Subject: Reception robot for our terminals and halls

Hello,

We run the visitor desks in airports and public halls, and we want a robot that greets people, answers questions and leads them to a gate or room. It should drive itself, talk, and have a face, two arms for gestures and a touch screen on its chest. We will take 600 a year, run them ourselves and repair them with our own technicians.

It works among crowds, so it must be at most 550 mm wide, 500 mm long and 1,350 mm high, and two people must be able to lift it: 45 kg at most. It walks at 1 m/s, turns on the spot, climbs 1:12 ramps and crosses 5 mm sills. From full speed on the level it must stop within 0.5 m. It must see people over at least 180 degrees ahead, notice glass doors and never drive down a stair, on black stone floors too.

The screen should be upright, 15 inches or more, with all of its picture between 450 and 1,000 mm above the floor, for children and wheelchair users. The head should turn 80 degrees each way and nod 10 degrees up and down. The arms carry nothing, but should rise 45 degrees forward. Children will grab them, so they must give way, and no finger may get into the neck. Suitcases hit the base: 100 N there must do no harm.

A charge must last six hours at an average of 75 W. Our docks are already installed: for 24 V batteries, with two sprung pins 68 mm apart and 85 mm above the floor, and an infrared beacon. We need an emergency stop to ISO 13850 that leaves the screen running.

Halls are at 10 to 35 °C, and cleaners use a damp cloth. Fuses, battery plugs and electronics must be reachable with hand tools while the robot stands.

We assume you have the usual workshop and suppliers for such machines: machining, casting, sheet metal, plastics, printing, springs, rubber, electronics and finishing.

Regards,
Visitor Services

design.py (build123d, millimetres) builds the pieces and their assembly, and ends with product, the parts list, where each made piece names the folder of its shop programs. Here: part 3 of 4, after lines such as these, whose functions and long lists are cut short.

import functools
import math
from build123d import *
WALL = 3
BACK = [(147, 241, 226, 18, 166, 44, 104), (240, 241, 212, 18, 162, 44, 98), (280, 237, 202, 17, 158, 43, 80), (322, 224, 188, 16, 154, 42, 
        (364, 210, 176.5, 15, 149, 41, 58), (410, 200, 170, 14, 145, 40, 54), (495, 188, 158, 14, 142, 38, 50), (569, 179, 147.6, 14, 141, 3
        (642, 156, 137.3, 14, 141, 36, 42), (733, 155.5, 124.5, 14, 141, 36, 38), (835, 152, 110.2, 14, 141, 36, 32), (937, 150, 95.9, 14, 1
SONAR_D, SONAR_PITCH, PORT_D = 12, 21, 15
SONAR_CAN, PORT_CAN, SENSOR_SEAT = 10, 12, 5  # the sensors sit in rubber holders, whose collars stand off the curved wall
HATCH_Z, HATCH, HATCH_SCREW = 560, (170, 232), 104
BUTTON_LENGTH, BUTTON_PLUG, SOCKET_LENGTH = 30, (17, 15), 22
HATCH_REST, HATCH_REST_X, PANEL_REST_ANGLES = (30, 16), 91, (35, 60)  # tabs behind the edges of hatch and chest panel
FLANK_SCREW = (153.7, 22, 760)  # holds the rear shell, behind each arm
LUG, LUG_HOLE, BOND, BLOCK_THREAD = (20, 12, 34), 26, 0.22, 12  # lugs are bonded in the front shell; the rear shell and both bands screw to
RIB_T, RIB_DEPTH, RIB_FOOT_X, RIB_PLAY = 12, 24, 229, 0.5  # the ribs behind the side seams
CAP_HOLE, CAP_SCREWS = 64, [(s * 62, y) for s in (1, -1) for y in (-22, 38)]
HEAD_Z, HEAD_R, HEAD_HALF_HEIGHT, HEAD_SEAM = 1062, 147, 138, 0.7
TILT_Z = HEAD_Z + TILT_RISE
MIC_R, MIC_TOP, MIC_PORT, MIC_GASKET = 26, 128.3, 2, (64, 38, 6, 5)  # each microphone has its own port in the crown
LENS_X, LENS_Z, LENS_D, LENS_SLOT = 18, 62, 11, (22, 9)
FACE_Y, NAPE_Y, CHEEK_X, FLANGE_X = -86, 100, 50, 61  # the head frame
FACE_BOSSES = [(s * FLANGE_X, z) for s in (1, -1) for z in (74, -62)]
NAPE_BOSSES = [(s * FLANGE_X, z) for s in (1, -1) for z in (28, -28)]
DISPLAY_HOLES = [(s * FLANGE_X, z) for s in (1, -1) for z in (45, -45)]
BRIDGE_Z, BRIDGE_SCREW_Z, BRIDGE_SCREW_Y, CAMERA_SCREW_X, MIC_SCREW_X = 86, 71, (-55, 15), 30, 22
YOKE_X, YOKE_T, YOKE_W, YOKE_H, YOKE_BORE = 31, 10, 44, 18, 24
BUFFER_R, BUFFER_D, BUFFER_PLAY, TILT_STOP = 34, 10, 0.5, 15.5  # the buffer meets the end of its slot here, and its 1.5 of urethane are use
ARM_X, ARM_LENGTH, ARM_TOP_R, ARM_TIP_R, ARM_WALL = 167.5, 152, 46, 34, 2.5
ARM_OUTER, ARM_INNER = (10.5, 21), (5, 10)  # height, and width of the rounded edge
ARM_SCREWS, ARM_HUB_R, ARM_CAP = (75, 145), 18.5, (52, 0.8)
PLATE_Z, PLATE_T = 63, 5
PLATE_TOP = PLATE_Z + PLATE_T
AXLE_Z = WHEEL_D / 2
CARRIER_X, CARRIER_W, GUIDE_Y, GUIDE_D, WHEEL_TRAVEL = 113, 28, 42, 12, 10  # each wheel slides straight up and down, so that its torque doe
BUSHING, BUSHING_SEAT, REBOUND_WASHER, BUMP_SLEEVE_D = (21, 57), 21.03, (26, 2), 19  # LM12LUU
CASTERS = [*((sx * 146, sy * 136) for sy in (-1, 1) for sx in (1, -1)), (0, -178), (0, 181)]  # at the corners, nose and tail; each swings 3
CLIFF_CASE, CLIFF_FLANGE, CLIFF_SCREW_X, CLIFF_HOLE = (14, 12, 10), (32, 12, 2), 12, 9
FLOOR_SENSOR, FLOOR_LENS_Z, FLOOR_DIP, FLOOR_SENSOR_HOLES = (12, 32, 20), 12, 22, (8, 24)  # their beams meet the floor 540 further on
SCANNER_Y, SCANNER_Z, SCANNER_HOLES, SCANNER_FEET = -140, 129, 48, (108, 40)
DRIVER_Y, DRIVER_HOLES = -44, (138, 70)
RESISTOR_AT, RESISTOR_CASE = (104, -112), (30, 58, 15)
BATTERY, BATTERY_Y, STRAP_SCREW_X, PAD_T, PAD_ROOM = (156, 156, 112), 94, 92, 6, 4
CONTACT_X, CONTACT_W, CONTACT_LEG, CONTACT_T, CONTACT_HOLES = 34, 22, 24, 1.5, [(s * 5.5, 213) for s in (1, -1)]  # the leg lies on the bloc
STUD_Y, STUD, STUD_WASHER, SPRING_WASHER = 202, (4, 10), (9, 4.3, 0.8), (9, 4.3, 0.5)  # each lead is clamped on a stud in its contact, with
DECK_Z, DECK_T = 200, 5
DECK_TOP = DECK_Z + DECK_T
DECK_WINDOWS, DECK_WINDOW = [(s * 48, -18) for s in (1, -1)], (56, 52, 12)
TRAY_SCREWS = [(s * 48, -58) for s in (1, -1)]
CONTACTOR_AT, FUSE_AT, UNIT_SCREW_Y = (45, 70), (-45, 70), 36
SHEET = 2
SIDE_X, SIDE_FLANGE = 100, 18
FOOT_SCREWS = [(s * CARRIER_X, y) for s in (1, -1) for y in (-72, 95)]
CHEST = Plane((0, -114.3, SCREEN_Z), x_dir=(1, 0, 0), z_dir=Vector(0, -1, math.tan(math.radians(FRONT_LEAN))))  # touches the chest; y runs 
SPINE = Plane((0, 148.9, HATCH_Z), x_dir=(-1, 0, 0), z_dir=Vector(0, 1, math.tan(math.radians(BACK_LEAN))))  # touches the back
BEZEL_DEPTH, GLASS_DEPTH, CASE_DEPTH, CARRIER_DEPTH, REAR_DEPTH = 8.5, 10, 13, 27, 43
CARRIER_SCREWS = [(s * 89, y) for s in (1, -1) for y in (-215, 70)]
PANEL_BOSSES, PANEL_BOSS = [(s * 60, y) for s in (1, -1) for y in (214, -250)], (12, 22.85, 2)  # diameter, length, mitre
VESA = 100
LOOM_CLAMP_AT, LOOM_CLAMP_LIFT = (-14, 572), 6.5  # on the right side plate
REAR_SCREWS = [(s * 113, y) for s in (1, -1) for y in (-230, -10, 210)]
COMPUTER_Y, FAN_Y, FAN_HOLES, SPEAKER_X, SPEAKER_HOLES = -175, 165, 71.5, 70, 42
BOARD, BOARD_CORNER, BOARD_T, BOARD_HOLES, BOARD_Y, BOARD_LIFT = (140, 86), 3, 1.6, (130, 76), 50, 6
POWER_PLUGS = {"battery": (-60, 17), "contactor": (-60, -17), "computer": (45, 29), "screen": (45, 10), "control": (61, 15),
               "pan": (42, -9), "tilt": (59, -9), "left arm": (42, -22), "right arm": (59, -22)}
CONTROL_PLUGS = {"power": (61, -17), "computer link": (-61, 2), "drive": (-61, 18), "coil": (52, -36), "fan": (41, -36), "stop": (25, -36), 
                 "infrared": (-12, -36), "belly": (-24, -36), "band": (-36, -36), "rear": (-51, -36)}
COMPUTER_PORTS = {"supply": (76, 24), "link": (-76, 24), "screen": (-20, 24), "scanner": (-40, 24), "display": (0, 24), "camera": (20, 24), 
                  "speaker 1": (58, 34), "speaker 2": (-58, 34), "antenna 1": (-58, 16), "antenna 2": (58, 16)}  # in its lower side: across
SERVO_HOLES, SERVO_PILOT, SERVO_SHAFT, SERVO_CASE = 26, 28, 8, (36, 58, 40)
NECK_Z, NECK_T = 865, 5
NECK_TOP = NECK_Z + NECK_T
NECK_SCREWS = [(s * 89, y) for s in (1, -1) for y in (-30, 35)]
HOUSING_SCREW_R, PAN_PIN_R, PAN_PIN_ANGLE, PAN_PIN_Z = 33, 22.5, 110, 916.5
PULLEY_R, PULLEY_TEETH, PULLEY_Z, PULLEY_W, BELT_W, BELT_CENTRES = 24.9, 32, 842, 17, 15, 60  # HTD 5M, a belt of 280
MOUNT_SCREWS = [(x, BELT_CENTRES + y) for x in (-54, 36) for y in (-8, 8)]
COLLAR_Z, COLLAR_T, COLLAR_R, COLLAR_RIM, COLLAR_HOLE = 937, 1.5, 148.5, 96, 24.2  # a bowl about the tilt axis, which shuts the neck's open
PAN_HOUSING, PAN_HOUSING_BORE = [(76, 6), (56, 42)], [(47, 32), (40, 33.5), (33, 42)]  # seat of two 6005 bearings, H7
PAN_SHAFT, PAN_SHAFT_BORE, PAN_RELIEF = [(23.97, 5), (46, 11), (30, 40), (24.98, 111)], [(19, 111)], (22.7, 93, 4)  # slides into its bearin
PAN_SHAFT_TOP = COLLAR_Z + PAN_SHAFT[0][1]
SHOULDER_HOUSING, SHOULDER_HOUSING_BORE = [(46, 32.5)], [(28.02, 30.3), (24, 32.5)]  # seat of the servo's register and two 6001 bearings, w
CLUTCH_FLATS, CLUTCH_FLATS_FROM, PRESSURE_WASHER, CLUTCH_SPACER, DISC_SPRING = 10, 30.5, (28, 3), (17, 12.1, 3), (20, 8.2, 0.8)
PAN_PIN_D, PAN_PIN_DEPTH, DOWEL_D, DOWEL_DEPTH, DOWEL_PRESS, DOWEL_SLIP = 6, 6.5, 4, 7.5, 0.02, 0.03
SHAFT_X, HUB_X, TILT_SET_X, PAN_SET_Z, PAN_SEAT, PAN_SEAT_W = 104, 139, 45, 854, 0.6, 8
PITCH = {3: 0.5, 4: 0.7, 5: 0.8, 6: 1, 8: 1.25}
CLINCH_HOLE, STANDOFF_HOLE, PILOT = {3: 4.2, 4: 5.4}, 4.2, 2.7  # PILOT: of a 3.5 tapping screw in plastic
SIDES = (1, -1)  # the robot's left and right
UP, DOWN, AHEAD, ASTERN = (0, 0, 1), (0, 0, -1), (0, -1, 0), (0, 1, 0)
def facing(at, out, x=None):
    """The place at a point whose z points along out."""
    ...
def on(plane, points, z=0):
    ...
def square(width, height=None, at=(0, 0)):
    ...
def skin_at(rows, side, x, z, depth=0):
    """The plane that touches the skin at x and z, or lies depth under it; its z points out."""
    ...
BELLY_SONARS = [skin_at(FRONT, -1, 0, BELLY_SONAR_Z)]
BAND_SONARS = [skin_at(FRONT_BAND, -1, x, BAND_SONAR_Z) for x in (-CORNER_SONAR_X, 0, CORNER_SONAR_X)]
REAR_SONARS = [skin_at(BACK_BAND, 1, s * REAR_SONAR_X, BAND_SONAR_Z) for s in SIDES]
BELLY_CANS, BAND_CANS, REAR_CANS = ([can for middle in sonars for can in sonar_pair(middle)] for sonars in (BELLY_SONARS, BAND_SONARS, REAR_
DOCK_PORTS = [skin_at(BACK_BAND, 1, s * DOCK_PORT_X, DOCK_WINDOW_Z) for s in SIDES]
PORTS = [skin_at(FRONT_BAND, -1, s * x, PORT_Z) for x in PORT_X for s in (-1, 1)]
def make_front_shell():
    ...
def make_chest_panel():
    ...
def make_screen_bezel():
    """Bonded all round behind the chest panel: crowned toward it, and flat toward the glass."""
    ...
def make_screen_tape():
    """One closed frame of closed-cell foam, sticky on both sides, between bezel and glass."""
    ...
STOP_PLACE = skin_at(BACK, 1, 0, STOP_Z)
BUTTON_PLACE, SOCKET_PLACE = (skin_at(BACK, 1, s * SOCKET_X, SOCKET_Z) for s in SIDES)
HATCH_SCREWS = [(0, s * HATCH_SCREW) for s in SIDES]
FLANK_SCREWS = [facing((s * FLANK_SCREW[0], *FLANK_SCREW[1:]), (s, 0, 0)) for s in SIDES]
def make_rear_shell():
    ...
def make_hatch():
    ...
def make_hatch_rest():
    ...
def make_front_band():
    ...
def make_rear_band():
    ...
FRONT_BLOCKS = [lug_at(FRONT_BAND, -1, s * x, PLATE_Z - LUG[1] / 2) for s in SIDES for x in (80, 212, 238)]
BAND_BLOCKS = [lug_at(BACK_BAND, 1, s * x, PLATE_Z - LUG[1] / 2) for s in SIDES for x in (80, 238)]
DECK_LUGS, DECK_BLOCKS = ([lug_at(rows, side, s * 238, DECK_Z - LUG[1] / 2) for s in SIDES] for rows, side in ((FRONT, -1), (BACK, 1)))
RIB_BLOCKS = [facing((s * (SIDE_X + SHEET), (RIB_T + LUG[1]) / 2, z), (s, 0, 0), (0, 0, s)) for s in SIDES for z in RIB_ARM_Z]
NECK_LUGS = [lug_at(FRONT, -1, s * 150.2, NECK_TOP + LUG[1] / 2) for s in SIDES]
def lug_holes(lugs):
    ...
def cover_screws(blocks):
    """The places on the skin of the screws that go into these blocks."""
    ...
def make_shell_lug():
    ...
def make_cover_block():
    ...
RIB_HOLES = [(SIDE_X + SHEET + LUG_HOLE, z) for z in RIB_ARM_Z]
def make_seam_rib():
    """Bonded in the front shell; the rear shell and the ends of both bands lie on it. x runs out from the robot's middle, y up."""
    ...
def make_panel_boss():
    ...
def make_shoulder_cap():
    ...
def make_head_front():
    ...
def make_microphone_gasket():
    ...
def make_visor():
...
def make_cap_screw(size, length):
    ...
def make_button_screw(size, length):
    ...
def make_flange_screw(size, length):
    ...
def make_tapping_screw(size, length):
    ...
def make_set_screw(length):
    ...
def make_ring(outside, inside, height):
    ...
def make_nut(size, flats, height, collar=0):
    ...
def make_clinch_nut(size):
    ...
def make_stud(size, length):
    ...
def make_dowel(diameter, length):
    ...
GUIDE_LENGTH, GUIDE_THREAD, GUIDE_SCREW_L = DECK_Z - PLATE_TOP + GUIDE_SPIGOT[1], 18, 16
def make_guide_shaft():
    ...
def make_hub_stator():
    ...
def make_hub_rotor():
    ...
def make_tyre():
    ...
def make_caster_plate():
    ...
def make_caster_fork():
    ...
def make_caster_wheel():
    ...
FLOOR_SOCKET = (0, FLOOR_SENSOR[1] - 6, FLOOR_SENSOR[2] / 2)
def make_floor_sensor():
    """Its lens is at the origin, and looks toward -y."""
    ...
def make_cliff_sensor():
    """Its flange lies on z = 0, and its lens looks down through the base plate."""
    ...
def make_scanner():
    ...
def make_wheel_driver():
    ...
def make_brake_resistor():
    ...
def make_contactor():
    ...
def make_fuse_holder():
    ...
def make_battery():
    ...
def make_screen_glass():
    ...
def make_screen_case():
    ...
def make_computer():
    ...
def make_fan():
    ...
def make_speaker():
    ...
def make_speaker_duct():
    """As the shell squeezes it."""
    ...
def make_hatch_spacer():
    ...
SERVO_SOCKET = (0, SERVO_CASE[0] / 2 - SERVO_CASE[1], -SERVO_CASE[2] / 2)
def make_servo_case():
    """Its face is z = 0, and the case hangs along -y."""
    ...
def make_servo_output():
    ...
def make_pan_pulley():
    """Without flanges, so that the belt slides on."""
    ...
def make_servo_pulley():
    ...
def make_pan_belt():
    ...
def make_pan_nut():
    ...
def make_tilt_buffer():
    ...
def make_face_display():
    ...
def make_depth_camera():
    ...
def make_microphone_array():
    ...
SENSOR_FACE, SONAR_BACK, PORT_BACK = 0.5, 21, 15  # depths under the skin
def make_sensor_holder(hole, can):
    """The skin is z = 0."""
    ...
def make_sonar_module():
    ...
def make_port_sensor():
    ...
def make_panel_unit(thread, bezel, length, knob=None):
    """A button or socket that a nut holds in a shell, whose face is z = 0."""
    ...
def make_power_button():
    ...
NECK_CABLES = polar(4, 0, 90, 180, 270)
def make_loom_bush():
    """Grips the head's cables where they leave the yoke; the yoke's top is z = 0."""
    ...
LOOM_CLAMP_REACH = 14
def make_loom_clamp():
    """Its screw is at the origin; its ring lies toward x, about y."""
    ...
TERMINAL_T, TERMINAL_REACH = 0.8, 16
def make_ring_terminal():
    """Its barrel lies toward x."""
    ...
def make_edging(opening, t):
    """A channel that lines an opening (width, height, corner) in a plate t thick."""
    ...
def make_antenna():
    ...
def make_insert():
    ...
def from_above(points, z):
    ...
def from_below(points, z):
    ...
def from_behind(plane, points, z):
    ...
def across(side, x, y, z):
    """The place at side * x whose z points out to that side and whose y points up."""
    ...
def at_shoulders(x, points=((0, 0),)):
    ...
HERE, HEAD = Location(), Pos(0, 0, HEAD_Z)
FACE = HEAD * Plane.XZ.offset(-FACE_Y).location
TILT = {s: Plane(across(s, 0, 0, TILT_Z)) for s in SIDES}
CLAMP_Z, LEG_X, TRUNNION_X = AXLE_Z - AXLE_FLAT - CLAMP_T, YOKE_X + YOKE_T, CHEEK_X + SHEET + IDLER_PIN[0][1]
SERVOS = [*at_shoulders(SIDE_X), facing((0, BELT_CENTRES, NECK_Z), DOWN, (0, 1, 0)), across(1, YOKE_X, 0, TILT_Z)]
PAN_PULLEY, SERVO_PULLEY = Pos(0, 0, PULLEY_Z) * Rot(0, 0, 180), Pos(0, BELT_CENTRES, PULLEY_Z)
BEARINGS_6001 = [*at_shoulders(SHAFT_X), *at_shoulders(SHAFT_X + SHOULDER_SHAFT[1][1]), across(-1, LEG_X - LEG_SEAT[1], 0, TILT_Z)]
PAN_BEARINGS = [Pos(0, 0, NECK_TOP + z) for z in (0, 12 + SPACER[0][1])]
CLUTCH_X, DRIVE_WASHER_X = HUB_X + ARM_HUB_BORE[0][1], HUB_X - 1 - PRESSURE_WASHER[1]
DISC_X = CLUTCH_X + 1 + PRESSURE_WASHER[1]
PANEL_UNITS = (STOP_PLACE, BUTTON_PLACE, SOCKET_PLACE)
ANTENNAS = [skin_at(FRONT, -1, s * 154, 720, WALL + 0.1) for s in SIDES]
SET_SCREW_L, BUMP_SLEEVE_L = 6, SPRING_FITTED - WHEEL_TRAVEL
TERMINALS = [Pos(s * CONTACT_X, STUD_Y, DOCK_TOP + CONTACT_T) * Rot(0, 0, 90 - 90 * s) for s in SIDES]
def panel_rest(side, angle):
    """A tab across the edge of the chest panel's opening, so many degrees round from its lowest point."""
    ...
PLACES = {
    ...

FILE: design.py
    "Driver screw": from_above(DRIVER_SCREWS + RESISTOR_SCREWS, PLATE_TOP + 3),
    "Battery": [Pos(0, BATTERY_Y, PLATE_TOP)],
    "Battery pad": [Pos(0, BATTERY_Y, PLATE_TOP + BATTERY[2] + PAD_ROOM - PAD_T)],
    "Battery strap": [HERE],
    "Strap screw": from_above(STRAP_SCREWS, PLATE_TOP + SHEET),
    "Dock block": [HERE],
    "Dock block screw": from_above(DOCK_SCREWS, DOCK_TOP),
    "Dock contact": [Pos(s * CONTACT_X, 0, 0) for s in SIDES],
    "Contact screw": from_above(CONTACT_SCREWS, DOCK_TOP + CONTACT_T),
    "Contact stud": from_above(STUDS, DOCK_TOP),
    "Ring terminal": TERMINALS,
    "Terminal washer": [place * Pos(0, 0, TERMINAL_T) for place in TERMINALS],
    "Terminal spring washer": [place * Pos(0, 0, TERMINAL_T + STUD_WASHER[2]) for place in TERMINALS],
    "Terminal nut": [place * Pos(0, 0, TERMINAL_T + STUD_WASHER[2] + SPRING_WASHER[2]) for place in TERMINALS],
    "Deck": [HERE],
    "Deck edging": from_above(DECK_WINDOWS, DECK_Z),
    "Slot tray": [HERE],
    "Tray screw": from_below(TRAY_SCREWS, DECK_Z - SHEET),
    "Contactor": from_above([CONTACTOR_AT], DECK_TOP),
    "Fuse holder": from_above([FUSE_AT], DECK_TOP),
    "Deck unit screw": from_above(UNIT_SCREWS, DECK_TOP + 3),
    "Left side plate": [HERE],
    "Right side plate": [HERE],
    "Clinch nut": [*from_below(NECK_SCREWS, NECK_Z - SHEET), *from_behind(SPINE, REAR_SCREWS, -REAR_INSIDE - SHEET), *on(CHEST, CARRIER_SCREWS, -CARRIER_DEPTH),
                   *from_behind(REAR, FAN_SCREWS + HATCH_SCREWS, -SHEET), across(-1, HOUSING_X, *LOOM_CLAMP_AT)],
    "Small clinch nut": [*from_behind(REAR, SPEAKER_SCREWS, -SHEET),
                         *(across(-s, SHEET - CHEEK_X, y, HEAD_Z + BRIDGE_SCREW_Z) for s in SIDES for y in BRIDGE_SCREW_Y),
                         *(facing((x, NAPE_Y - SHEET, HEAD_Z + z), AHEAD) for x, z in NAPE_BOSSES),
                         *(place for s in SIDES for place in on(TILT[-s], TRUNNION_SCREWS, -CHEEK_X))],
    "Shell post": [across(s, HOUSING_X, *FLANK_SCREW[1:]) for s in SIDES],
    "Shell post screw": [*(across(-s, -SIDE_X, *FLANK_SCREW[1:]) for s in SIDES), *(block * Pos(0, 0, -SHEET) * Rot(180, 0, 0) for block in RIB_BLOCKS)],
    "Loom clamp": [across(1, -SIDE_X, *LOOM_CLAMP_AT)],
    "Loom clamp screw": [across(1, 2 - SIDE_X, *LOOM_CLAMP_AT)],
    "Side plate screw": from_above(FOOT_SCREWS, DECK_TOP + SHEET),
    "Screen carrier": on(CHEST, [(0, 0)], -CARRIER_BACK),
    "Touch screen": [CHEST.location],
    "Screen case": [CHEST.location],
    "Screen screw": from_behind(CHEST, square(VESA), -CARRIER_BACK),
    "Carrier screw": from_behind(CHEST, CARRIER_SCREWS, -CARRIER_BACK - SHEET),
    "Chest panel": [CHEST.location],
    "Screen bezel": on(CHEST, [(0, 0)], -BEZEL_DEPTH),
    "Screen tape": on(CHEST, [(0, 0)], -GLASS_DEPTH),
    "Panel boss": [place * Rot(0, 0, 0 if x > 0 else 180) for place, (x, _) in zip(on(CHEST, PANEL_BOSSES, -CARRIER_DEPTH), PANEL_BOSSES)],
    "Panel screw": from_behind(CHEST, PANEL_BOSSES, -CARRIER_BACK),
    "Rear plate": on(REAR, [(0, 0)], -SHEET),
    "Loom edging": on(REAR, LOOM_SLOTS, -SHEET),
    "Rear plate screw": on(REAR, REAR_SCREWS),
    "Computer": on(REAR, [(0, COMPUTER_Y)], -SHEET),
    "Computer screw": on(REAR, COMPUTER_SCREWS),
    "Board standoff": on(REAR, BOARD_SCREWS, -SHEET),
    "Power board": on(REAR, [(0, -BOARD_Y)], BOARD_LIFT),
    "Control board": on(REAR, [(0, BOARD_Y)], BOARD_LIFT),
    "Board screw": on(REAR, BOARD_SCREWS, BOARD_LIFT + BOARD_T),
    "Fan": on(REAR, [(0, FAN_Y)]),
    "Fan screw": on(REAR, FAN_SCREWS, 25),
    "Speaker": on(REAR, SPEAKERS),
    "Speaker screw": on(REAR, SPEAKER_SCREWS, 3),
    "Speaker duct": [place * Rot(0, 0, 90 - 90 * s) for place, s in zip(on(REAR, SPEAKERS, 3), SIDES)],
    "Hatch spacer": on(REAR, HATCH_SCREWS),
    "Hatch": [SPINE.location],
    "Hatch screw": on(SPINE, HATCH_SCREWS),
    "Hatch rest": [place for s in SIDES for place in from_behind(skin_at(BACK, 1, s * HATCH_REST_X, HATCH_Z), [(0, 0)], -WALL - 0.3)],
    "Front shell": [HERE],
    "Panel rest": [panel_rest(s, angle) for s in SIDES for angle in PANEL_REST_ANGLES],
    "Seam rib": [Rot(0, 0, turn) * Plane.XZ.location for turn in (0, 180)],
    "Rib screw": [facing((s * x, RIB_T / 2 + LUG[1], z), ASTERN) for s in SIDES for x, z in RIB_HOLES],
    "Cover block": [*BAND_BLOCKS, *DECK_BLOCKS, *RIB_BLOCKS, *FRONT_BLOCKS],
    "Cover screw": [*(place * Pos(0, 0, 0.12) for place in cover_screws(BAND_BLOCKS)), *cover_screws(DECK_BLOCKS),
                    *(place * Pos(0, 0, 0.12) for place in cover_screws(FRONT_BLOCKS))],  # the bands come off their tools that much thicker
    "Rear shell": [HERE],
    "Flank screw": FLANK_SCREWS,
    "Front band": [HERE],
    "Rear band": [HERE],
    "Shell lug": [*DECK_LUGS, *NECK_LUGS],
    "Lug screw": [*from_below(lug_holes(FRONT_BLOCKS), PLATE_Z - LUG[1]), *from_below(lug_holes(DECK_LUGS), DECK_Z - LUG[1]), *from_above(lug_holes(NECK_LUGS), NECK_TOP + LUG[1]),
                  *from_below(lug_holes(BAND_BLOCKS), PLATE_Z - LUG[1]), *from_below(lug_holes(DECK_BLOCKS), DECK_Z - LUG[1])],
    "Ultrasonic holder": [plane.location for plane in BELLY_CANS + BAND_CANS + REAR_CANS],
    "Ultrasonic sensor": [plane.location for plane in BELLY_SONARS + BAND_SONARS + REAR_SONARS],
    "Infrared holder": [plane.location for plane in PORTS + DOCK_PORTS],
    "Infrared sensor": [plane.location for plane in PORTS],
    "Dock receiver": [plane.location for plane in DOCK_PORTS],
    "Stop button": [STOP_PLACE.location],
    "Power button": [BUTTON_PLACE.location],
    "Charge socket": [SOCKET_PLACE.location],
    "Stop button nut": from_behind(STOP_PLACE, [(0, 0)], -WALL - 0.3),
    "Panel nut": [place for plane in PANEL_UNITS[1:] for place in from_behind(plane, [(0, 0)], -WALL - 0.2)],
    "Antenna": [plane.location for plane in ANTENNAS],
    "Shoulder cap": [HERE],
    "Shoulder cap screw": from_above(CAP_SCREWS, NECK_TOP + WALL),
    "Servo": SERVOS,
    "Servo output": SERVOS,
    "Shoulder housing": at_shoulders(HOUSING_X),
    "Shoulder screw": at_shoulders(HOUSING_X + SHOULDER_HOUSING[0][1], SERVO_SCREWS),
    "Small bearing outer ring": BEARINGS_6001,
    "Small bearing inner ring": BEARINGS_6001,
    "Shoulder shaft": at_shoulders(SHAFT_X),
    "Clutch spacer": at_shoulders(DRIVE_WASHER_X - CLUTCH_SPACER[2]),

    "Shoulder stop pin": [on(shoulder(s, HOUSING_X + SHOULDER_HOUSING[0][1] - DOWEL_DEPTH), [pin])[0] for s, pin in zip(SIDES, SHOULDER_PINS)],
    "Friction washer": [*at_shoulders(HUB_X - 1), *at_shoulders(CLUTCH_X)],
    "Arm hub": at_shoulders(HUB_X),
    "Pressure washer": [*at_shoulders(DRIVE_WASHER_X), *at_shoulders(CLUTCH_X + 1)],
    "Disc spring": at_shoulders(DISC_X),
    "Clutch nut": at_shoulders(DISC_X + DISC_SPRING[2]),
    "Arm outer shell": at_shoulders(ARM_X),
    "Arm inner shell": [place * Rot(0, 180, 0) for place in at_shoulders(ARM_X)],
    "Arm shell screw": [place * Rot(0, 180, 0) for place in at_shoulders(ARM_X - 2, ARM_HOLES)],
    "Arm screw": at_shoulders(ARM_X + 2, ARM_HUB_HOLES),
    "Arm cap": at_shoulders(ARM_X + ARM_OUTER[0] - ARM_CAP[1]),
    "Neck plate": [HERE],
    "Neck plate screw": from_above(NECK_SCREWS, NECK_TOP),
    "Pan housing": [Pos(0, 0, NECK_TOP)],
    "Pan housing screw": from_above(HOUSING_SCREWS, NECK_TOP + PAN_HOUSING[0][1]),
    "Pan bearing outer ring": PAN_BEARINGS,
    "Pan bearing inner ring": PAN_BEARINGS,
    "Bearing spacer": [Pos(0, 0, NECK_TOP + 12)],
    "Inner spacer": [Pos(0, 0, NECK_TOP + 12)],
    "Pan shaft": [Pos(0, 0, PAN_SHAFT_TOP) * Rot(180, 0, 0)],
    "Pan stop pin": from_above(PAN_PINS, NECK_TOP + PAN_HOUSING[1][1] - PAN_PIN_DEPTH),
    "Pan shaft pin": [facing((0, -9.5, PAN_PIN_Z), AHEAD)],
    "Pan pulley": [PAN_PULLEY],
    "Servo pulley": [SERVO_PULLEY],
    "Pan nut": from_below([(0, 0)], PULLEY_Z),
    "Pan belt": [Pos(0, BELT_CENTRES / 2, PULLEY_Z + 1)],
    "Set screw": [PAN_PULLEY * facing((0, PAN_SEAT - PAN_SHAFT[-1][0] / 2 - SET_SCREW_L, PAN_SET_Z - PULLEY_Z), AHEAD),
                  SERVO_PULLEY * facing((0, -SERVO_SHAFT / 2 - SET_SCREW_L, PAN_SET_Z - PULLEY_Z), AHEAD), facing((TILT_SET_X, SERVO_SHAFT / 2 + SET_SCREW_L, TILT_Z), ASTERN)],
    "Servo mount": [HERE],
    "Pan servo screw": from_below(PAN_SERVO_SCREWS, MOUNT_Z),
    "Tension screw": from_below(MOUNT_SCREWS, MOUNT_Z),
    "Servo screw": on(TILT[1], SERVO_SCREWS, LEG_X),
    "Neck collar": [Pos(0, 0, COLLAR_Z)],
    "Yoke block": [Pos(0, 0, YOKE_Z)],
    "Yoke dowel": [across(s, YOKE_X - DOWEL_DEPTH, y, YOKE_Z + z) for s in SIDES for y, z in LEG_DOWELS],
    "Yoke leg": [across(-1, x, 0, YOKE_Z) for x in (-YOKE_X, LEG_X)],
    "Leg screw": [across(s, LEG_X, y, YOKE_Z + z) for s in SIDES for y, z in LEG_SCREWS],
    "Yoke screw": from_above(SERVO_SCREWS, YOKE_Z + YOKE_H),
    "Loom bush": [Pos(0, 0, YOKE_Z + YOKE_H)],
    "Tilt hub": [place * Rot(0, 0, 90) for place in on(TILT[-1], [(0, 0)], -TRUNNION_X)],
    "Tilt hub screw": on(TILT[1], TRUNNION_SCREWS, TRUNNION_X),
    "Tilt buffer": on(TILT[1], [(0, -BUFFER_R)], LEG_X),
    "Idler pin": on(TILT[1], [(0, 0)], -TRUNNION_X),
    "Idler pin screw": on(TILT[-1], TRUNNION_SCREWS, TRUNNION_X),
    "Left cheek": [HEAD],
    "Right cheek": [HEAD],
    "Head bridge": [HEAD],
    "Bridge screw": [across(s, CHEEK_X + SHEET, y, HEAD_Z + BRIDGE_SCREW_Z) for s in SIDES for y in BRIDGE_SCREW_Y],
    "Face display": [FACE],
    "Depth camera": [FACE],
    "Microphone array": [Pos(0, 0, HEAD_Z + BRIDGE_Z)],
    "Microphone gasket": [Pos(0, 0, HEAD_Z + MIC_TOP)],
    "Head unit screw": [*from_behind(Plane(FACE), DISPLAY_HOLES + [(s * CAMERA_SCREW_X, LENS_Z) for s in SIDES], -SHEET),
                        *from_below([(s * MIC_SCREW_X, 0) for s in SIDES], HEAD_Z + BRIDGE_Z - SHEET)],
    "Head front shell": [HEAD],
    "Visor": [HEAD],
    "Head insert": from_behind(Plane(FACE), FACE_BOSSES, 0),
    "Head front screw": from_behind(Plane(FACE), FACE_BOSSES, -SHEET),
    "Head rear shell": [Pos(0, HEAD_SEAM, HEAD_Z)],
    "Head rear screw": [facing((x, NAPE_Y + 2.5, HEAD_Z + z), ASTERN) for x, z in NAPE_BOSSES],
}


def copies(name, piece):
    return [place * piece for place in PLACES[name]]


def nth(name, *numbers):
    """The names of these copies of a piece, or of all."""
    return [f"{name}-{k}" for k in numbers or range(1, len(PLACES[name]) + 1)]


def every(*names):
    return [copy for name in names for copy in nth(name)]


# ---- Order of assembly
def put(names, way, travel):
    return {"put": names, "from": [round(v, 4) for v in way], "travel": travel}


def drive(name, *numbers, travel=45):
    """Steps that bring these copies in along their own axes, one step for each direction."""
    ways = {}
    for copy in nth(name, *numbers):
        axis = PLACES[name][int(copy.rpartition("-")[2]) - 1].z_axis.direction
        ways.setdefault(tuple(round(v, 4) for v in axis), []).append(copy)
    return [put(names, way, travel) for way, names in ways.items()]


def bond(name, *numbers, inward=1):
    """Steps that bond these copies to the inside of a shell."""
    return [put([copy], PLACES[name][int(copy.rpartition("-")[2]) - 1].z_axis.direction * inward, 20) for copy in nth(name, *numbers)]


def group(name, first, *steps):
    return {"group": name, "steps": [{"put": first}, *steps]}


def wheel_steps(k, side):
    """The carrier goes down over the loose shafts and sets their pitch; only then are their lower screws driven."""
    pair = (2 * k - 1, 2 * k)
    return [
        group(f"wheel {k}", nth("Wheel carrier", k), put(nth("Linear bearing", *pair), DOWN, 60),
              put([f"Hub motor stator-{k}", f"Hub motor rotor-{k}", f"Tyre-{k}"], (side, 0, 0), 60),
              put(nth("Axle clamp", k), DOWN, 20), *drive("Axle clamp screw", *pair)),
        put([f"@wheel {k}"], UP, 220), *drive("Guide screw", *pair), put(nth("Wheel spring", *pair), UP, 70), put(nth("Bump sleeve", *pair), UP, 60)]


def floor_sensor_steps(k):
    sideways, foot = FLOOR_MOUNTS[k - 1].x_axis.direction, 2 * (len(FLOOR_MOUNTS) + k)
    return [group(f"floor sensor {k}", nth("Floor sensor bracket", k), put(nth("Floor sensor", k), -sideways, 20), *drive("Floor sensor screw", 2 * k - 1, 2 * k, travel=30)),
            put([f"@floor sensor {k}"], UP, 40), *drive("Floor sensor screw", foot - 1, foot)]


def shoulder_steps(k, side):
    out, inward = (side, 0, 0), (-side, 0, 0)
    bearing = lambda n: [f"Small bearing inner ring-{n}", f"Small bearing outer ring-{n}"]
    return [
        group(f"shoulder shaft {k}", nth("Shoulder shaft", k), put(bearing(k), inward, 15), put(bearing(k + 2), out, 45)),
        group(f"shoulder {k}", nth("Shoulder housing", k), put(nth("Shoulder stop pin", k), out, 25), put([f"@shoulder shaft {k}"], inward, 65)),
        put([f"Servo-{k}", f"Servo output-{k}"], inward, 25), put([f"@shoulder {k}"], out, 40), *drive("Shoulder screw", *range(4 * k - 3, 4 * k + 1)),
        *(put(nth(name, n), out, 35) for name, n in (("Clutch spacer", k), ("Pressure washer", k), ("Friction washer", k), ("Arm hub", k), ("Friction washer", k + 2),
                                                     ("Pressure washer", k + 2), ("Disc spring", k), ("Clutch nut", k)))]


def arm_steps(k, side):
    return [
        group(f"arm {k}", nth("Arm outer shell", k), put(nth("Arm inner shell", k), (-side, 0, 0), 20), *drive("Arm shell screw", 2 * k - 1, 2 * k)),
        put([f"@arm {k}"], (side, 0, 0), 40), *drive("Arm screw", *range(3 * k - 2, 3 * k + 1)), put(nth("Arm cap", k), (side, 0, 0), 10)]


def thread(d, pitch, start, end, male=False):
    return {"male": male, "d": d, "pitch": pitch, "from": list(start), "to": list(end)}


def blind(size, points, start, end):
    return [thread(size, PITCH[size], (x, y, start), (x, y, end)) for x, y in points]


def unit(name, material, finish, grams, threads=None):
    return {"bought": name, "material": material, "finish": finish, "grams": grams, **({"threads": threads} if threads else {})}


def hinge(name, parent, at, axis, span=None, **more):
    return {"name": name, "type": "hinge", "on": parent, "moves": name, "at": list(at), "axis": list(axis), **({"range": list(span)} if span else {}), **more}


# ---- Cables
PLUG_TOP, LANE, LOW_LANE, INNER_LANE = BOARD_LIFT + BOARD_T + 7, 26, 7, -66  # heights over the rear plate
LOOM_Z, UNDER_TRAY = 296, 122  # where the looms run forward, over and under the deck
SIGNAL_PLUG_X, BATTERY_PLUG_Z, LOAD_PLUG_Z, DRIVER_PLUG = 30, PLATE_TOP + 85, PLATE_TOP + 62, (DRIVER_Y + 30, PLATE_TOP + 40)
BATTERY_BACK = BATTERY_Y + BATTERY[1] / 2 + 6


def cable(d, *way, finish="black rubber"):
    """A cable along corners, which are rounded. A body's name among them says what carries the corners after it."""
    body, corners = "frame", []
    for item in way:
        if isinstance(item, str):
            body = item
        else:
            corners.append((body, Vector(item)))
    legs = [b - a for (_, a), (_, b) in zip(corners, corners[1:])]
    cuts = [0, *(4.5 * d * math.tan(math.radians(a.get_angle(b)) / 2) for a, b in zip(legs, legs[1:])), 0]
    room = [leg.length / max(leg.length, a + b) for leg, a, b in zip(legs, cuts, cuts[1:])]
    cuts = [cut * min(room[max(k - 1, 0):k + 1]) for k, cut in enumerate(cuts)]
    through = []
    for k, leg in enumerate(legs):
        along = leg.normalized()
        for (body, at), shift in ((corners[k], cuts[k]), (corners[k + 1], -cuts[k + 1])):
            if not through or math.dist(at + along * shift, through[-1][1]) > 0.5:
                through.append([body, [round(v, 2) for v in at + along * shift], [round(v, 3) for v in along]])
    return {"d": d, "finish": finish, "through": through}


def rear(*points):
    return [REAR.from_local_coords(point) for point in points]


def plug_at(name):
    """The place of a board's socket on the rear plate."""
    (x, y), lift = (POWER_PLUGS[name], -BOARD_Y) if name in POWER_PLUGS else (CONTROL_PLUGS[name], BOARD_Y)
    return x, y + lift


def inward(name, depth, shift=0):
    """From a socket across to the nearer loom slot, and through it."""
    x, y = plug_at(name)
    slot = math.copysign(LOOM_X + 2, x)
    return rear((x, y, PLUG_TOP), (x, y, LANE), (slot, y + shift, LANE), (slot, y + shift, -depth))


def downward(name, lane=None, shift=0):
    """From a socket down the rear plate, to its lower edge."""
    x, y = plug_at(name)
    x, lane = x + shift, lane or x + shift
    return rear((x, y, PLUG_TOP), (x, y, LANE + 3), (lane, -100, LANE + 3), (lane, -124, LOW_LANE), (lane, -262, LOW_LANE))


def to_chassis(name, x, y):
    """On from there over the deck, and down through one of its windows."""
    way = downward(name)
    return [*way, (x, y, LOOM_Z), (x, y, UNDER_TRAY)]


def computer_port(name, height):
    """Round the computer's lower side into a socket, from a lane at this height over the rear plate."""
    x, depth = COMPUTER_PORTS[name]
    return rear((x, COMPUTER_Y - 97, height), (x, COMPUTER_Y - 97, -depth), (x, COMPUTER_Y - 65, -depth))


def board_to_computer(plug, port):
    return [*downward(plug, COMPUTER_PORTS[port][0])[:-1], *computer_port(port, LOW_LANE)]


def to_computer(port):
    """Down the torso, past the computer's inner face."""
    return [*rear((COMPUTER_PORTS[port][0], -90, INNER_LANE)), *computer_port(port, INNER_LANE)]


def behind(plane, *depths, x=0):
    return [plane.from_local_coords((x, 0, -depth)) for depth in depths]


def sensor_chain(planes, back, reach=9):
    """Jumpers from each sensor's socket to the next one's."""
    planes = sorted(planes, key=lambda plane: plane.origin.X * math.copysign(1, plane.x_dir.X))
    return [cable(2.5, *behind(a, back, back + reach, x=2), *behind(b, back + reach, back, x=-2)) for a, b in zip(planes, planes[1:])]


def floor_socket(k, x=0):
    """Down into a floor sensor's socket."""
    return [(FLOOR_MOUNTS[k] * FLOOR_LENS * Pos(*FLOOR_SOCKET) * Pos(x, 0, lift)).position for lift in (22, 0)]


def cliff_socket(k, x=0):
    """Down into a cliff sensor's socket."""
    return [(CLIFF_MOUNTS[k] * Pos(x, 0, CLIFF_CASE[2] + lift)).position for lift in (15, 0)]


def through_neck(k):
    """Through the clamp on the side plate, and up the pan shaft's bore to the bush in the yoke; the cables twist between the two."""
    (x, y), (clamp_y, clamp_z) = NECK_CABLES[k], LOOM_CLAMP_AT
    held = LOOM_CLAMP_LIFT - SIDE_X + 0.6 * x, clamp_y + LOOM_CLAMP_REACH + 0.6 * y
    return [(*held, clamp_z - 25), (*held, clamp_z + 30), (x, y, 740), (x, y, 810), "head pan", (x, y, YOKE_Z + YOKE_H)]


def screen_port(x):
    return [CHEST.from_local_coords((x, -120, -CARRIER_DEPTH - depth)) for depth in (35, 0)]


def cables():
    (contactor_x, unit_y), fuse_x, (driver_y, driver_z) = CONTACTOR_AT, FUSE_AT[0], DRIVER_PLUG
    stud, (shoulder_socket, _, pan_socket, tilt_socket) = DECK_TOP + 52, [(place * Pos(*SERVO_SOCKET)).position for place in SERVOS]
    resistor_x, resistor_y = RESISTOR_AT[0] - RESISTOR_CASE[0] / 2, RESISTOR_AT[1]
    outer_sonar, outer_port = max(BAND_SONARS, key=lambda plane: plane.origin.X), min(PORTS, key=lambda plane: plane.origin.X)
    return [
        # battery, fuses, contactor, wheel driver, hub motors
        cable(8, (0, BATTERY_BACK, LOAD_PLUG_Z), (0, 206, LOAD_PLUG_Z), (0, 204, 232), (fuse_x - 7, 135, 222), (fuse_x - 7, unit_y + 29, 222)),
        cable(5, (fuse_x + 8, unit_y, DECK_TOP + 30), (fuse_x + 8, unit_y, 282), (contactor_x - 11, unit_y, 282), (contactor_x - 11, unit_y, stud), finish="red rubber"),
        cable(5, (contactor_x + 11, unit_y, stud), (contactor_x + 11, unit_y, 282), (29, -22, 282), (29, -22, 180), (8, driver_y, 145), (8, driver_y, driver_z), finish="red rubber"),
        cable(5, (fuse_x + 12, unit_y - 29, 226), (-29, -6, 226), (-29, -6, 180), (-8, driver_y, 145), (-8, driver_y, driver_z)),
        cable(3, (-57, unit_y - 29, 228), (-66, -14, 228), (-66, -14, 176), (-48, -50, 130), (-48, -50, PLATE_TOP + 31), finish="red rubber"),
        *(cable(6, f"{hand} suspension", (s * (CARRIER_X - CARRIER_W / 2), 0, AXLE_Z), (s * 80, 0, AXLE_Z), "frame", (s * 80, 0, 134), (s * 38, driver_y, 134), (s * 38, driver_y, driver_z)) for _, hand, s in HANDS),
        *(cable(3, (resistor_x, resistor_y + y, PLATE_TOP + 9), (resistor_x - 16, resistor_y + y, PLATE_TOP + 9), (resistor_x - 16, resistor_y + y, 115), (44, y - 96, 115), (44, y - 96, PLATE_TOP + 31),
                finish="white rubber") for y in (12, 22)),
        # charging and the main switch
        *(cable(3, *((terminal * Pos(x, 0, 2.4)).position for x in (TERMINAL_REACH, TERMINAL_REACH + 14)), (s * 64, 200, 126), (s * 41, 200, BATTERY_PLUG_Z - 3), (s * 41, BATTERY_BACK, BATTERY_PLUG_Z - 3), finish=colour)
          for s, terminal, colour in zip(SIDES, TERMINALS, ("red rubber", "black rubber"))),
        *(cable(d, *behind(plane, length, length + 5 * d), plane.from_local_coords((0, -36, -length - 5 * d)), (s * 54, 200, 205), (s * 54, 200, BATTERY_PLUG_Z), (s * 54, BATTERY_BACK, BATTERY_PLUG_Z))
          for s, d, plane, length in ((1, 2.5, BUTTON_PLACE, BUTTON_LENGTH + BUTTON_PLUG[1]), (-1, 4, SOCKET_PLACE, SOCKET_LENGTH))),
        # power board
        cable(4, *downward("battery", -74), (74, 150, 222), (fuse_x + 7, 140, 222), (fuse_x + 7, unit_y + 29, 222)),
        cable(4, *downward("contactor", -66), (60, 135, 236), (60, unit_y + 28, 236)),
        cable(3.5, *board_to_computer("computer", "supply")),
        cable(3.5, *inward("screen", 40), *screen_port(-20)),
        cable(3.5, *rear((*plug_at("control"), PLUG_TOP), (*plug_at("control"), LANE + 4.5), (*plug_at("power"), LANE + 4.5), (*plug_at("power"), PLUG_TOP))),
        cable(3.5, *inward("pan", 76, 7), (-70, 30, 740), (-70, 88, 835), (-70, 88, pan_socket.Z), (-70, pan_socket.Y, pan_socket.Z), pan_socket),
        cable(3.5, *inward("tilt", 84), *through_neck(1), (0, 4, 985), tilt_socket - (0, 0, 30), tilt_socket),
        cable(3.5, *inward("left arm", 100, -8), (80, 0, 700), (80, 0, shoulder_socket.Z)),
        cable(3.5, *inward("right arm", 92), (-80, 0, 700), (-80, 0, shoulder_socket.Z)),
        # control board
        cable(2.5, *downward("coil", 64), (-40, 160, 240), (32, 130, 236), (32, unit_y + 28, 236)),
        cable(2.5, *rear((*plug_at("fan"), PLUG_TOP), (*plug_at("fan"), 23), (34, FAN_Y - 40, 22))),
        cable(3, *inward("stop", 18, 12), *rear((44, 130, -18), (20, 225, -18)), *behind(STOP_PLACE, 61, 42), finish="yellow rubber"),
        cable(3, *board_to_computer("computer link", "link")),
        cable(3, *inward("drive", 70), (68, -12, 330), (68, -12, 170), (50, -48, 126), (50, -48, PLATE_TOP + 31)),
        cable(3, (SIGNAL_PLUG_X, BATTERY_BACK, LOAD_PLUG_Z), (SIGNAL_PLUG_X, 193, LOAD_PLUG_Z), (SIGNAL_PLUG_X, 193, 192), (48, 6, 192), (48, 6, 153), (48, -20, 153),
              (28, -56, 130), (28, -56, PLATE_TOP + 31)),  # runs between battery strap and deck
        cable(2.5, *downward("belly"), (19, -100, LOOM_Z), *behind(BELLY_SONARS[0], SONAR_BACK + 25, SONAR_BACK, x=2)),
        cable(2.5, *to_chassis("band", 60, -36), (60, -110, UNDER_TRAY + 8), *behind(outer_sonar, SONAR_BACK + 25, SONAR_BACK, x=2)),
        cable(2.5, *to_chassis("infrared", -58, -38), (-58, -110, UNDER_TRAY), *behind(outer_port, PORT_BACK + 36, PORT_BACK, x=-2)),
        cable(3, *downward("rear"), (62, 165, 225), (92, 178, 170), *behind(REAR_SONARS[0], SONAR_BACK + 14, SONAR_BACK)),
        *(cable(2.5, *behind(sonar, SONAR_BACK, SONAR_BACK + 12, x=-s * 3), *behind(port, PORT_BACK + 16, PORT_BACK)) for s, sonar, port in zip(SIDES, REAR_SONARS, DOCK_PORTS)),
        *sensor_chain(BAND_SONARS, SONAR_BACK), *sensor_chain(REAR_SONARS, SONAR_BACK), *sensor_chain(PORTS, PORT_BACK, 22),
        cable(2.5, *behind(BELLY_SONARS[0], SONAR_BACK, SONAR_BACK + 60, x=-2), *floor_socket(1)),
        *(cable(2.5, *floor_socket(1, 2.2 * s)[::-1], *floor_socket(k)) for s, k in zip(SIDES, (0, 2))),
        *(cable(2.5, *downward("cliff", -6.5 * s, -2 * s), (s * 8, 20, LOOM_Z + 12), (s * 53, -37, LOOM_Z + 12), (s * 53, -37, 160), (s * 76, -70, 132), (s * 104, -120, 104), *cliff_socket(k, -1.5 * s))
          for k, s in enumerate(SIDES)),
        *(cable(2.5, *cliff_socket(k, 1.5 * s)[::-1], (s * 204, -108, 93), *cliff_socket(k + 2)) for k, s in enumerate(SIDES)),
        *(cable(2.5, *downward("cliff", -9.5 * s, -5 * s), (s * 88, 156, 190), (s * 104, 156, 100), *cliff_socket(k + 4)) for k, s in enumerate(SIDES)),
        # computer
        cable(5, *screen_port(20)[::-1], *to_computer("screen")),
        cable(3.5, (0, SCANNER_Y + 38.5, SCANNER_Z + 7), (0, -56, SCANNER_Z + 7), (44, -38, 175), (44, -38, 272), *computer_port("scanner", INNER_LANE)),
        *(cable(2.5, *rear((x, y, -36), (x, y, INNER_LANE)), *to_computer(f"speaker {k}")) for k, (x, y) in enumerate(SPEAKERS, 1)),
        *(cable(1.4, *behind(plane, 1, 26), (s * 125, -30, 320), (s * 70, 0, LOOM_Z), *computer_port(f"antenna {k}", INNER_LANE)) for (k, _, s), plane in zip(HANDS, ANTENNAS)),
        # head: above the yoke's bush each lead has a bow of slack for the tilt
        cable(3.5, *to_computer("display")[::-1], *through_neck(3), (0, -4, 1005), "head tilt", (0, -45, 1064), (0, -68, 1035), (0, FACE_Y, 1035)),
        cable(3.5, *to_computer("camera")[::-1], *through_neck(0), (4, 0, 992), (14, -28, 992), "head tilt", (14, -52, 1050), (0, -56, HEAD_Z + LENS_Z), (0, FACE_Y, HEAD_Z + LENS_Z)),
        cable(3.5, *to_computer("microphones")[::-1], *through_neck(2), (-4, 0, 992), (-14, -28, 992), "head tilt", (-14, -46, 1050), (-2, -42, HEAD_Z + BRIDGE_Z + 6), (0, -28, HEAD_Z + MIC_TOP - 6))]


WHITE, GREY, ARM_GREY, PANEL_GREY = "#f1f0ec plastic", "#5a5c62 plastic", "#6e6e76 plastic", "#46484e plastic"
HUB_MOTOR = "brushless hub motor 165 mm, 24 V 160 W, 8 N m rated, 15 N m peak, 200 rpm, with 1400 line encoder"
SERVO = "bus servo 12 V, planetary gear 200:1, keyed 8 mm shaft in two ball bearings, 2 N m rated, 6 N m and 1.5 A peak, RS-485, with 12 bit absolute encoder"
CASTER, SCREEN = "swivel caster 50 mm for guided vehicles, 12 trail, plate 50 x 50, 40 kg", "17.3 inch open-frame touch screen 12 V 12 W"
CASTER_NUMBERS = range(1, len(CASTERS) + 1)
HANDS = ((1, "left", 1), (2, "right", -1))
HEAD_NUTS = {"Head bridge-1": (9, 10, 11, 12), "Left cheek-1": (13, 14, 17, 18, 19), "Right cheek-1": (15, 16, 20, 21, 22)}
DOWEL = unit("hardened dowel pin ISO 8734 4 x 16", "hardened steel", "steel", 1.6)

if __name__ == "__main__":
    assembly = Compound(children=[
        *copies("Base plate", make_base_plate()),  # Base plate
        *copies("Caster plate", make_caster_plate()),  # Caster plate
        *copies("Caster fork", make_caster_fork()),  # Caster fork
        *copies("Caster wheel", make_caster_wheel()),  # Caster wheel
        *copies("Caster screw", make_button_screw(5, 8)),  # Caster screw
        *copies("Guide shaft", make_guide_shaft()),  # Guide shaft
        *copies("Guide screw", make_flange_screw(5, GUIDE_SCREW_L)),  # Guide screw
        *copies("Rebound washer", make_ring(REBOUND_WASHER[0], GUIDE_D - 0.2, REBOUND_WASHER[1])),  # Rebound washer
        *copies("Wheel carrier", make_wheel_carrier()),  # Wheel carrier
        *copies("Linear bearing", make_ring(BUSHING[0], GUIDE_D + 0.03, BUSHING[1])),  # Linear bearing
        *copies("Hub motor stator", make_hub_stator()),  # Hub motor stator
        *copies("Hub motor rotor", make_hub_rotor()),  # Hub motor rotor
        *copies("Tyre", make_tyre()),  # Tyre
        *copies("Axle clamp", make_axle_clamp()),  # Axle clamp
        *copies("Axle clamp screw", make_cap_screw(6, 25)),  # Axle clamp screw
        *copies("Wheel spring", make_wheel_spring()),  # Wheel spring
        *copies("Bump sleeve", make_ring(BUMP_SLEEVE_D, GUIDE_D - 0.2, BUMP_SLEEVE_L)),  # Bump sleeve
        *copies("Deck post", make_deck_post()),  # Deck post
        *copies("Post screw", make_button_screw(6, 16)),  # Post screw
        *copies("Floor sensor bracket", make_floor_bracket()),  # Floor sensor bracket
        *copies("Floor sensor", make_floor_sensor()),  # Floor sensor
        *copies("Floor sensor screw", make_button_screw(3, 6)),  # Floor sensor screw
        *copies("Cliff sensor", make_cliff_sensor()),  # Cliff sensor
        *copies("Cliff sensor screw", make_button_screw(3, 6)),  # Cliff sensor screw
        *copies("Scanner bracket", make_scanner_bracket()),  # Scanner bracket
        *copies("Laser scanner", make_scanner()),  # Laser scanner
        *copies("Scanner screw", make_button_screw(3, 8)),  # Scanner screw
        *copies("Scanner bracket screw", make_button_screw(4, 8)),  # Scanner bracket screw
        *copies("Wheel driver", make_wheel_driver()),  # Wheel driver
        *copies("Brake resistor", make_brake_resistor()),  # Brake resistor
        *copies("Driver screw", make_button_screw(4, 8)),  # Driver screw
        *copies("Battery", make_battery()),  # Battery
        *copies("Battery pad", make_battery_pad()),  # Battery pad
        *copies("Battery strap", make_battery_strap()),  # Battery strap
        *copies("Strap screw", make_button_screw(5, 8)),  # Strap screw
        *copies("Dock block", make_dock_block()),  # Dock block
        *copies("Dock block screw", make_cap_screw(4, 35)),  # Dock block screw
        *copies("Dock contact", make_dock_contact()),  # Dock contact
        *copies("Contact screw", make_tapping_screw(3.5, 13)),  # Contact screw
        *copies("Contact stud", make_stud(*STUD)),  # Contact stud
        *copies("Ring terminal", make_ring_terminal()),  # Ring terminal
        *copies("Terminal washer", make_ring(*STUD_WASHER)),  # Terminal washer
        *copies("Terminal spring washer", make_ring(*SPRING_WASHER)),  # Terminal spring washer
        *copies("Terminal nut", make_nut(4, 7, 3.2)),  # Terminal nut
        *copies("Deck", make_deck()),  # Deck
        *copies("Deck edging", make_edging(DECK_WINDOW, DECK_T)),  # Deck edging
        *copies("Slot tray", make_slot_tray()),  # Slot tray
        *copies("Tray screw", make_button_screw(4, 8)),  # Tray screw
        *copies("Contactor", make_contactor()),  # Contactor
        *copies("Fuse holder", make_fuse_holder()),  # Fuse holder
        *copies("Deck unit screw", make_button_screw(4, 8)),  # Deck unit screw
        *copies("Left side plate", make_left_side_plate()),  # Left side plate
        *copies("Right side plate", make_right_side_plate()),  # Right side plate
        *copies("Clinch nut", make_clinch_nut(4)),  # Clinch nut
        *copies("Small clinch nut", make_clinch_nut(3)),  # Small clinch nut
        *copies("Shell post", make_shell_post()),  # Shell post
        *copies("Shell post screw", make_button_screw(4, 10)),  # Shell post screw
        *copies("Loom clamp", make_loom_clamp()),  # Loom clamp
        *copies("Loom clamp screw", make_button_screw(4, 8)),  # Loom clamp screw
        *copies("Side plate screw", make_button_screw(5, 8)),  # Side plate screw
        *copies("Screen carrier", make_screen_carrier()),  # Screen carrier
        *copies("Touch screen", make_screen_glass()),  # Touch screen
        *copies("Screen case", make_screen_case()),  # Screen case
        *copies("Screen screw", make_button_screw(4, 8)),  # Screen screw
        *copies("Carrier screw", make_button_screw(4, 8)),  # Carrier screw
        *copies("Chest panel", make_chest_panel()),  # Chest panel
        *copies("Screen bezel", make_screen_bezel()),  # Screen bezel
        *copies("Screen tape", make_screen_tape()),  # Screen tape
        *copies("Panel boss", make_panel_boss()),  # Panel boss
        *copies("Panel screw", make_tapping_screw(3.5, 13)),  # Panel screw
        *copies("Rear plate", make_rear_plate()),  # Rear plate
        *copies("Loom edging", make_edging(LOOM_SLOT, SHEET)),  # Loom edging
        *copies("Rear plate screw", make_button_screw(4, 8)),  # Rear plate screw
        *copies("Computer", make_computer()),  # Computer
        *copies("Computer screw", make_button_screw(4, 8)),  # Computer screw
        *copies("Board standoff", make_ring(STANDOFF_HOLE, 3, 8)),  # Board standoff
        *copies("Power board", make_power_board()),  # Power board
        *copies("Control board", make_control_board()),  # Control board
        *copies("Board screw", make_button_screw(3, 6)),  # Board screw
        *copies("Fan", make_fan()),  # Fan
        *copies("Fan screw", make_button_screw(4, 30)),  # Fan screw
        *copies("Speaker", make_speaker()),  # Speaker
        *copies("Speaker screw", make_button_screw(3, 8)),  # Speaker screw
        *copies("Speaker duct", make_speaker_duct()),  # Speaker duct
        *copies("Hatch spacer", make_hatch_spacer()),  # Hatch spacer
        *copies("Hatch", make_hatch()),  # Hatch
        *copies("Hatch screw", make_button_screw(4, 10)),  # Hatch screw
        *copies("Hatch rest", make_hatch_rest()),  # Hatch rest
        *copies("Front shell", make_front_shell()),  # Front shell
        *copies("Panel rest", make_hatch_rest()),  # Panel rest
        *copies("Seam rib", make_seam_rib()),  # Seam rib
        *copies("Rib screw", make_tapping_screw(3.5, 22)),  # Rib screw
        *copies("Cover block", make_cover_block()),  # Cover block
        *copies("Cover screw", make_button_screw(4, 12)),  # Cover screw
        *copies("Rear shell", make_rear_shell()),  # Rear shell
        *copies("Flank screw", make_button_screw(4, 12)),  # Flank screw
        *copies("Front band", make_front_band()),  # Front band
        *copies("Rear band", make_rear_band()),  # Rear band
        *copies("Shell lug", make_shell_lug()),  # Shell lug
        *copies("Lug screw", make_button_screw(4, 16)),  # Lug screw
        *copies("Ultrasonic holder", make_sensor_holder(SONAR_D, SONAR_CAN)),  # Ultrasonic holder
        *copies("Ultrasonic sensor", make_sonar_module()),  # Ultrasonic sensor
        *copies("Infrared holder", make_sensor_holder(PORT_D, PORT_CAN)),  # Infrared holder
        *copies("Infrared sensor", make_port_sensor()),  # Infrared sensor
        *copies("Dock receiver", make_port_sensor()),  # Dock receiver
        *copies("Stop button", make_panel_unit(22, 29, 42, 38)),  # Stop button
        *copies("Power button", make_power_button()),  # Power button
        *copies("Charge socket", make_panel_unit(19, 23, SOCKET_LENGTH)),  # Charge socket
        *copies("Stop button nut", make_nut(22, 27, 4)),  # Stop button nut
        *copies("Panel nut", make_nut(19, 22, 3)),  # Panel nut
        *copies("Antenna", make_antenna()),  # Antenna
        *copies("Shoulder cap", make_shoulder_cap()),  # Shoulder cap
        *copies("Shoulder cap screw", make_button_screw(4, 8)),  # Shoulder cap screw
        *copies("Servo", make_servo_case()),  # Servo
        *copies("Servo output", make_servo_output()),  # Servo output
        *copies("Shoulder housing", make_shoulder_housing()),  # Shoulder housing
        *copies("Shoulder screw", make_cap_screw(3, 40)),  # Shoulder screw
        *copies("Small bearing outer ring", make_ring(28, 17.6, 8)),  # Small bearing outer ring
        *copies("Small bearing inner ring", make_ring(17.1, 12, 8)),  # Small bearing inner ring
        *copies("Shoulder shaft", make_shoulder_shaft()),  # Shoulder shaft
        *copies("Clutch spacer", make_ring(*CLUTCH_SPACER)),  # Clutch spacer
        *copies("Shoulder stop pin", make_dowel(DOWEL_D, 16)),  # Shoulder stop pin
        *copies("Friction washer", make_ring(28, 12.2, 1)),  # Friction washer
        *copies("Arm hub", make_arm_hub()),  # Arm hub
        *copies("Pressure washer", make_pressure_washer()),  # Pressure washer
        *copies("Disc spring", make_ring(*DISC_SPRING)),  # Disc spring
        *copies("Clutch nut", make_nut(8, 13, 6.8, 2.4)),  # Clutch nut
        *copies("Arm outer shell", make_arm_outer()),  # Arm outer shell

        *copies("Arm inner shell", make_arm_inner()),  # Arm inner shell
        *copies("Arm shell screw", make_tapping_screw(2.9, 9.5)),  # Arm shell screw
        *copies("Arm screw", make_cap_screw(3, 16)),  # Arm screw
        *copies("Arm cap", make_arm_cap()),  # Arm cap
        *copies("Neck plate", make_neck_plate()),  # Neck plate
        *copies("Neck plate screw", make_button_screw(4, 10)),  # Neck plate screw
        *copies("Pan housing", make_pan_housing()),  # Pan housing
        *copies("Pan housing screw", make_cap_screw(4, 12)),  # Pan housing screw
        *copies("Pan bearing outer ring", make_ring(47, 32.5, 12)),  # Pan bearing outer ring
        *copies("Pan bearing inner ring", make_ring(32, 25, 12)),  # Pan bearing inner ring
        *copies("Bearing spacer", make_bearing_spacer()),  # Bearing spacer
        *copies("Inner spacer", make_inner_spacer()),  # Inner spacer
        *copies("Pan shaft", make_pan_shaft()),  # Pan shaft
        *copies("Pan stop pin", make_dowel(PAN_PIN_D, 14)),  # Pan stop pin
        *copies("Pan shaft pin", make_dowel(PAN_PIN_D, 18)),  # Pan shaft pin
        *copies("Pan pulley", make_pan_pulley()),  # Pan pulley
        *copies("Servo pulley", make_servo_pulley()),  # Servo pulley
        *copies("Pan nut", make_pan_nut()),  # Pan nut
        *copies("Pan belt", make_pan_belt()),  # Pan belt
        *copies("Set screw", make_set_screw(SET_SCREW_L)),  # Set screw
        *copies("Servo mount", make_servo_mount()),  # Servo mount
        *copies("Pan servo screw", make_button_screw(3, 10)),  # Pan servo screw
        *copies("Tension screw", make_button_screw(4, 8)),  # Tension screw
        *copies("Servo screw", make_button_screw(3, 16)),  # Servo screw
        *copies("Neck collar", make_neck_collar()),  # Neck collar
        *copies("Yoke block", make_yoke_block()),  # Yoke block
        *copies("Yoke dowel", make_dowel(DOWEL_D, 16)),  # Yoke dowel
        *copies("Yoke leg", make_yoke_leg()),  # Yoke leg
        *copies("Leg screw", make_button_screw(5, 20)),  # Leg screw
        *copies("Yoke screw", make_cap_screw(4, 25)),  # Yoke screw
        *copies("Loom bush", make_loom_bush()),  # Loom bush
        *copies("Tilt hub", make_tilt_hub()),  # Tilt hub
        *copies("Tilt hub screw", make_button_screw(3, 8)),  # Tilt hub screw
        *copies("Tilt buffer", make_tilt_buffer()),  # Tilt buffer
        *copies("Idler pin", make_idler_pin()),  # Idler pin
        *copies("Idler pin screw", make_button_screw(3, 8)),  # Idler pin screw
        *copies("Left cheek", make_left_cheek()),  # Left cheek
        *copies("Right cheek", make_right_cheek()),  # Right cheek
        *copies("Head bridge", make_head_bridge()),  # Head bridge
        *copies("Bridge screw", make_button_screw(3, 6)),  # Bridge screw
        *copies("Face display", make_face_display()),  # Face display
        *copies("Depth camera", make_depth_camera()),  # Depth camera
        *copies("Microphone array", make_microphone_array()),  # Microphone array
        *copies("Microphone gasket", make_microphone_gasket()),  # Microphone gasket
        *copies("Head unit screw", make_button_screw(3, 8)),  # Head unit screw
        *copies("Head front shell", make_head_front()),  # Head front shell
        *copies("Visor", make_visor()),  # Visor
        *copies("Head insert", make_insert()),  # Head insert
        *copies("Head front screw", make_button_screw(3, 6)),  # Head front screw
        *copies("Head rear shell", make_head_rear()),  # Head rear shell
        *copies("Head rear screw", make_button_screw(3, 6)),  # Head rear screw
    ])

    # Every machine screw and set screw is ordered with a nylon locking patch (DIN 267-28), which the standard names leave out
    product = {"name": "Reception robot with chest screen", "yearly": 600, "pieces": {
        "Base plate": {"folder": "base_plate", "material": "mild steel S235", "finish": "black paint"},
        "Caster plate": unit(CASTER, "steel", "zinc steel", 70),
        "Caster fork": unit(CASTER, "steel", "zinc steel", 60),
        "Caster wheel": unit(CASTER, "TPU", "grey plastic", 45),
        "Caster screw": {"bought": "ISO7380 M5x8"},
        "Guide shaft": unit("linear shaft 12 h6 x 132, hardened and ground, one end stepped to 8 f7 x 4, both ends tapped M5, with spanner flats", "hardened steel", "steel", 113,
                            [*blind(5, [(0, 0)], 0, GUIDE_THREAD), *blind(5, [(0, 0)], GUIDE_LENGTH, GUIDE_LENGTH - GUIDE_THREAD)]),
        "Guide screw": unit("flanged button head socket screw M5 x 16, ISO 7380-2, with locking patch", "steel", "blackened steel", 3.6, [thread(5, PITCH[5], (0, 0, 0), (0, 0, -GUIDE_SCREW_L), True)]),
        "Rebound washer": unit("rubber washer 11.8 x 26 x 2", "rubber NBR", "black rubber", 1),
        "Wheel carrier": {"folder": "wheel_carrier", "material": "aluminium 6061-T6", "finish": "aluminium"},
        "Linear bearing": unit("linear ball bearing LM12LUU, 12 x 21 x 57, sealed", "hardened steel", "steel", 80),
        "Hub motor stator": unit(HUB_MOTOR, "steel", "steel", 1400),
        "Hub motor rotor": unit(HUB_MOTOR, "aluminium", "aluminium", 1100),
        "Tyre": unit(HUB_MOTOR, "TPU", "black rubber", 380),
        "Axle clamp": {"folder": "axle_clamp", "material": "mild steel S235", "finish": "zinc steel"},
        "Axle clamp screw": {"bought": "ISO4762 M6x25"},
        "Wheel spring": {"folder": "wheel_spring", "material": "stainless steel 304", "finish": "stainless steel"},
        "Bump sleeve": unit("urethane buffer sleeve 12 x 19 x 50, 90 Shore A", "TPU", "black rubber", 10),
        "Deck post": {"folder": "deck_post", "material": "aluminium 6061-T6", "finish": "aluminium"},
        "Post screw": {"bought": "ISO7380 M6x16"},
        "Floor sensor bracket": {"folder": "floor_bracket", "material": "steel DC01", "finish": "zinc steel"},
        "Floor sensor": unit("laser range sensor, time of flight, class 1, 2 degree beam, 12 m on white and 7 m on 10 % black, 10 ms, I2C, 5 V 140 mA", "PBT-GF30", "black plastic", 12,
                             [thread(3, 0.5, (FLOOR_SENSOR[0] / 2, y, 0), (FLOOR_SENSOR[0] / 2 - 7, y, 0)) for y in FLOOR_SENSOR_HOLES]),
        "Floor sensor screw": {"bought": "ISO7380 M3x6"},
        "Cliff sensor": unit("cliff sensor, time of flight, class 1, 1 m on white, switching at 90 mm, 10 ms, open collector, 5 V 20 mA", "PBT-GF30", "black plastic", 4),
        "Cliff sensor screw": {"bought": "ISO7380 M3x6"},
        "Scanner bracket": {"folder": "scanner_bracket", "material": "steel DC01", "finish": "zinc steel"},
        "Laser scanner": unit("laser scanner (lidar) 360 degrees, 30 m, USB 5 V 2 W", "PC", "black plastic", 190, blind(3, square(SCANNER_HOLES), 0, 8)),
        "Scanner screw": {"bought": "ISO7380 M3x8"},
        "Scanner bracket screw": {"bought": "ISO7380 M4x8"},
        "Wheel driver": unit("two-channel hub motor driver 24 V, 15 A rated and 30 A peak a channel, CAN, with its own logic supply, braking at a set current and a brake chopper", "aluminium", "black paint", 420),
        "Brake resistor": unit("brake resistor in an aluminium case, 10 ohm, 500 J a pulse", "aluminium", "aluminium", 70),
        "Driver screw": {"bought": "ISO7380 M4x8"},
        "Battery": unit("lithium iron phosphate battery 24 V 20 Ah with protection board, thermistor, CAN, switch input and one-way charge port", "ABS", "#2b5fa8 plastic", 4200),
        "Battery pad": {"folder": "battery_pad", "material": "foam", "finish": "black foam"},
        "Battery strap": {"folder": "battery_strap", "material": "steel DC01", "finish": "zinc steel"},
        "Strap screw": {"bought": "ISO7380 M5x8"},
        "Dock block": {"folder": "dock_block", "material": "PA6 V0", "finish": "black plastic"},
        "Dock block screw": {"bought": "ISO4762 M4x35"},
        "Dock contact": {"folder": "dock_contact", "material": "brass C260", "finish": "nickel"},
        "Contact screw": {"bought": "TAPPING 3.5x13"},
        "Contact stud": {"bought": "STUD M4x10"},
        "Ring terminal": unit("crimp ring terminal 4.3 for 2.5 mm2", "copper", "tin", 1),
        "Terminal washer": {"bought": "ISO7089 M4"},
        "Terminal spring washer": {"bought": "DIN137 M4"},
        "Terminal nut": {"bought": "ISO4032 M4"},
        "Deck": {"folder": "deck", "material": "aluminium 5052-H32", "finish": "aluminium"},
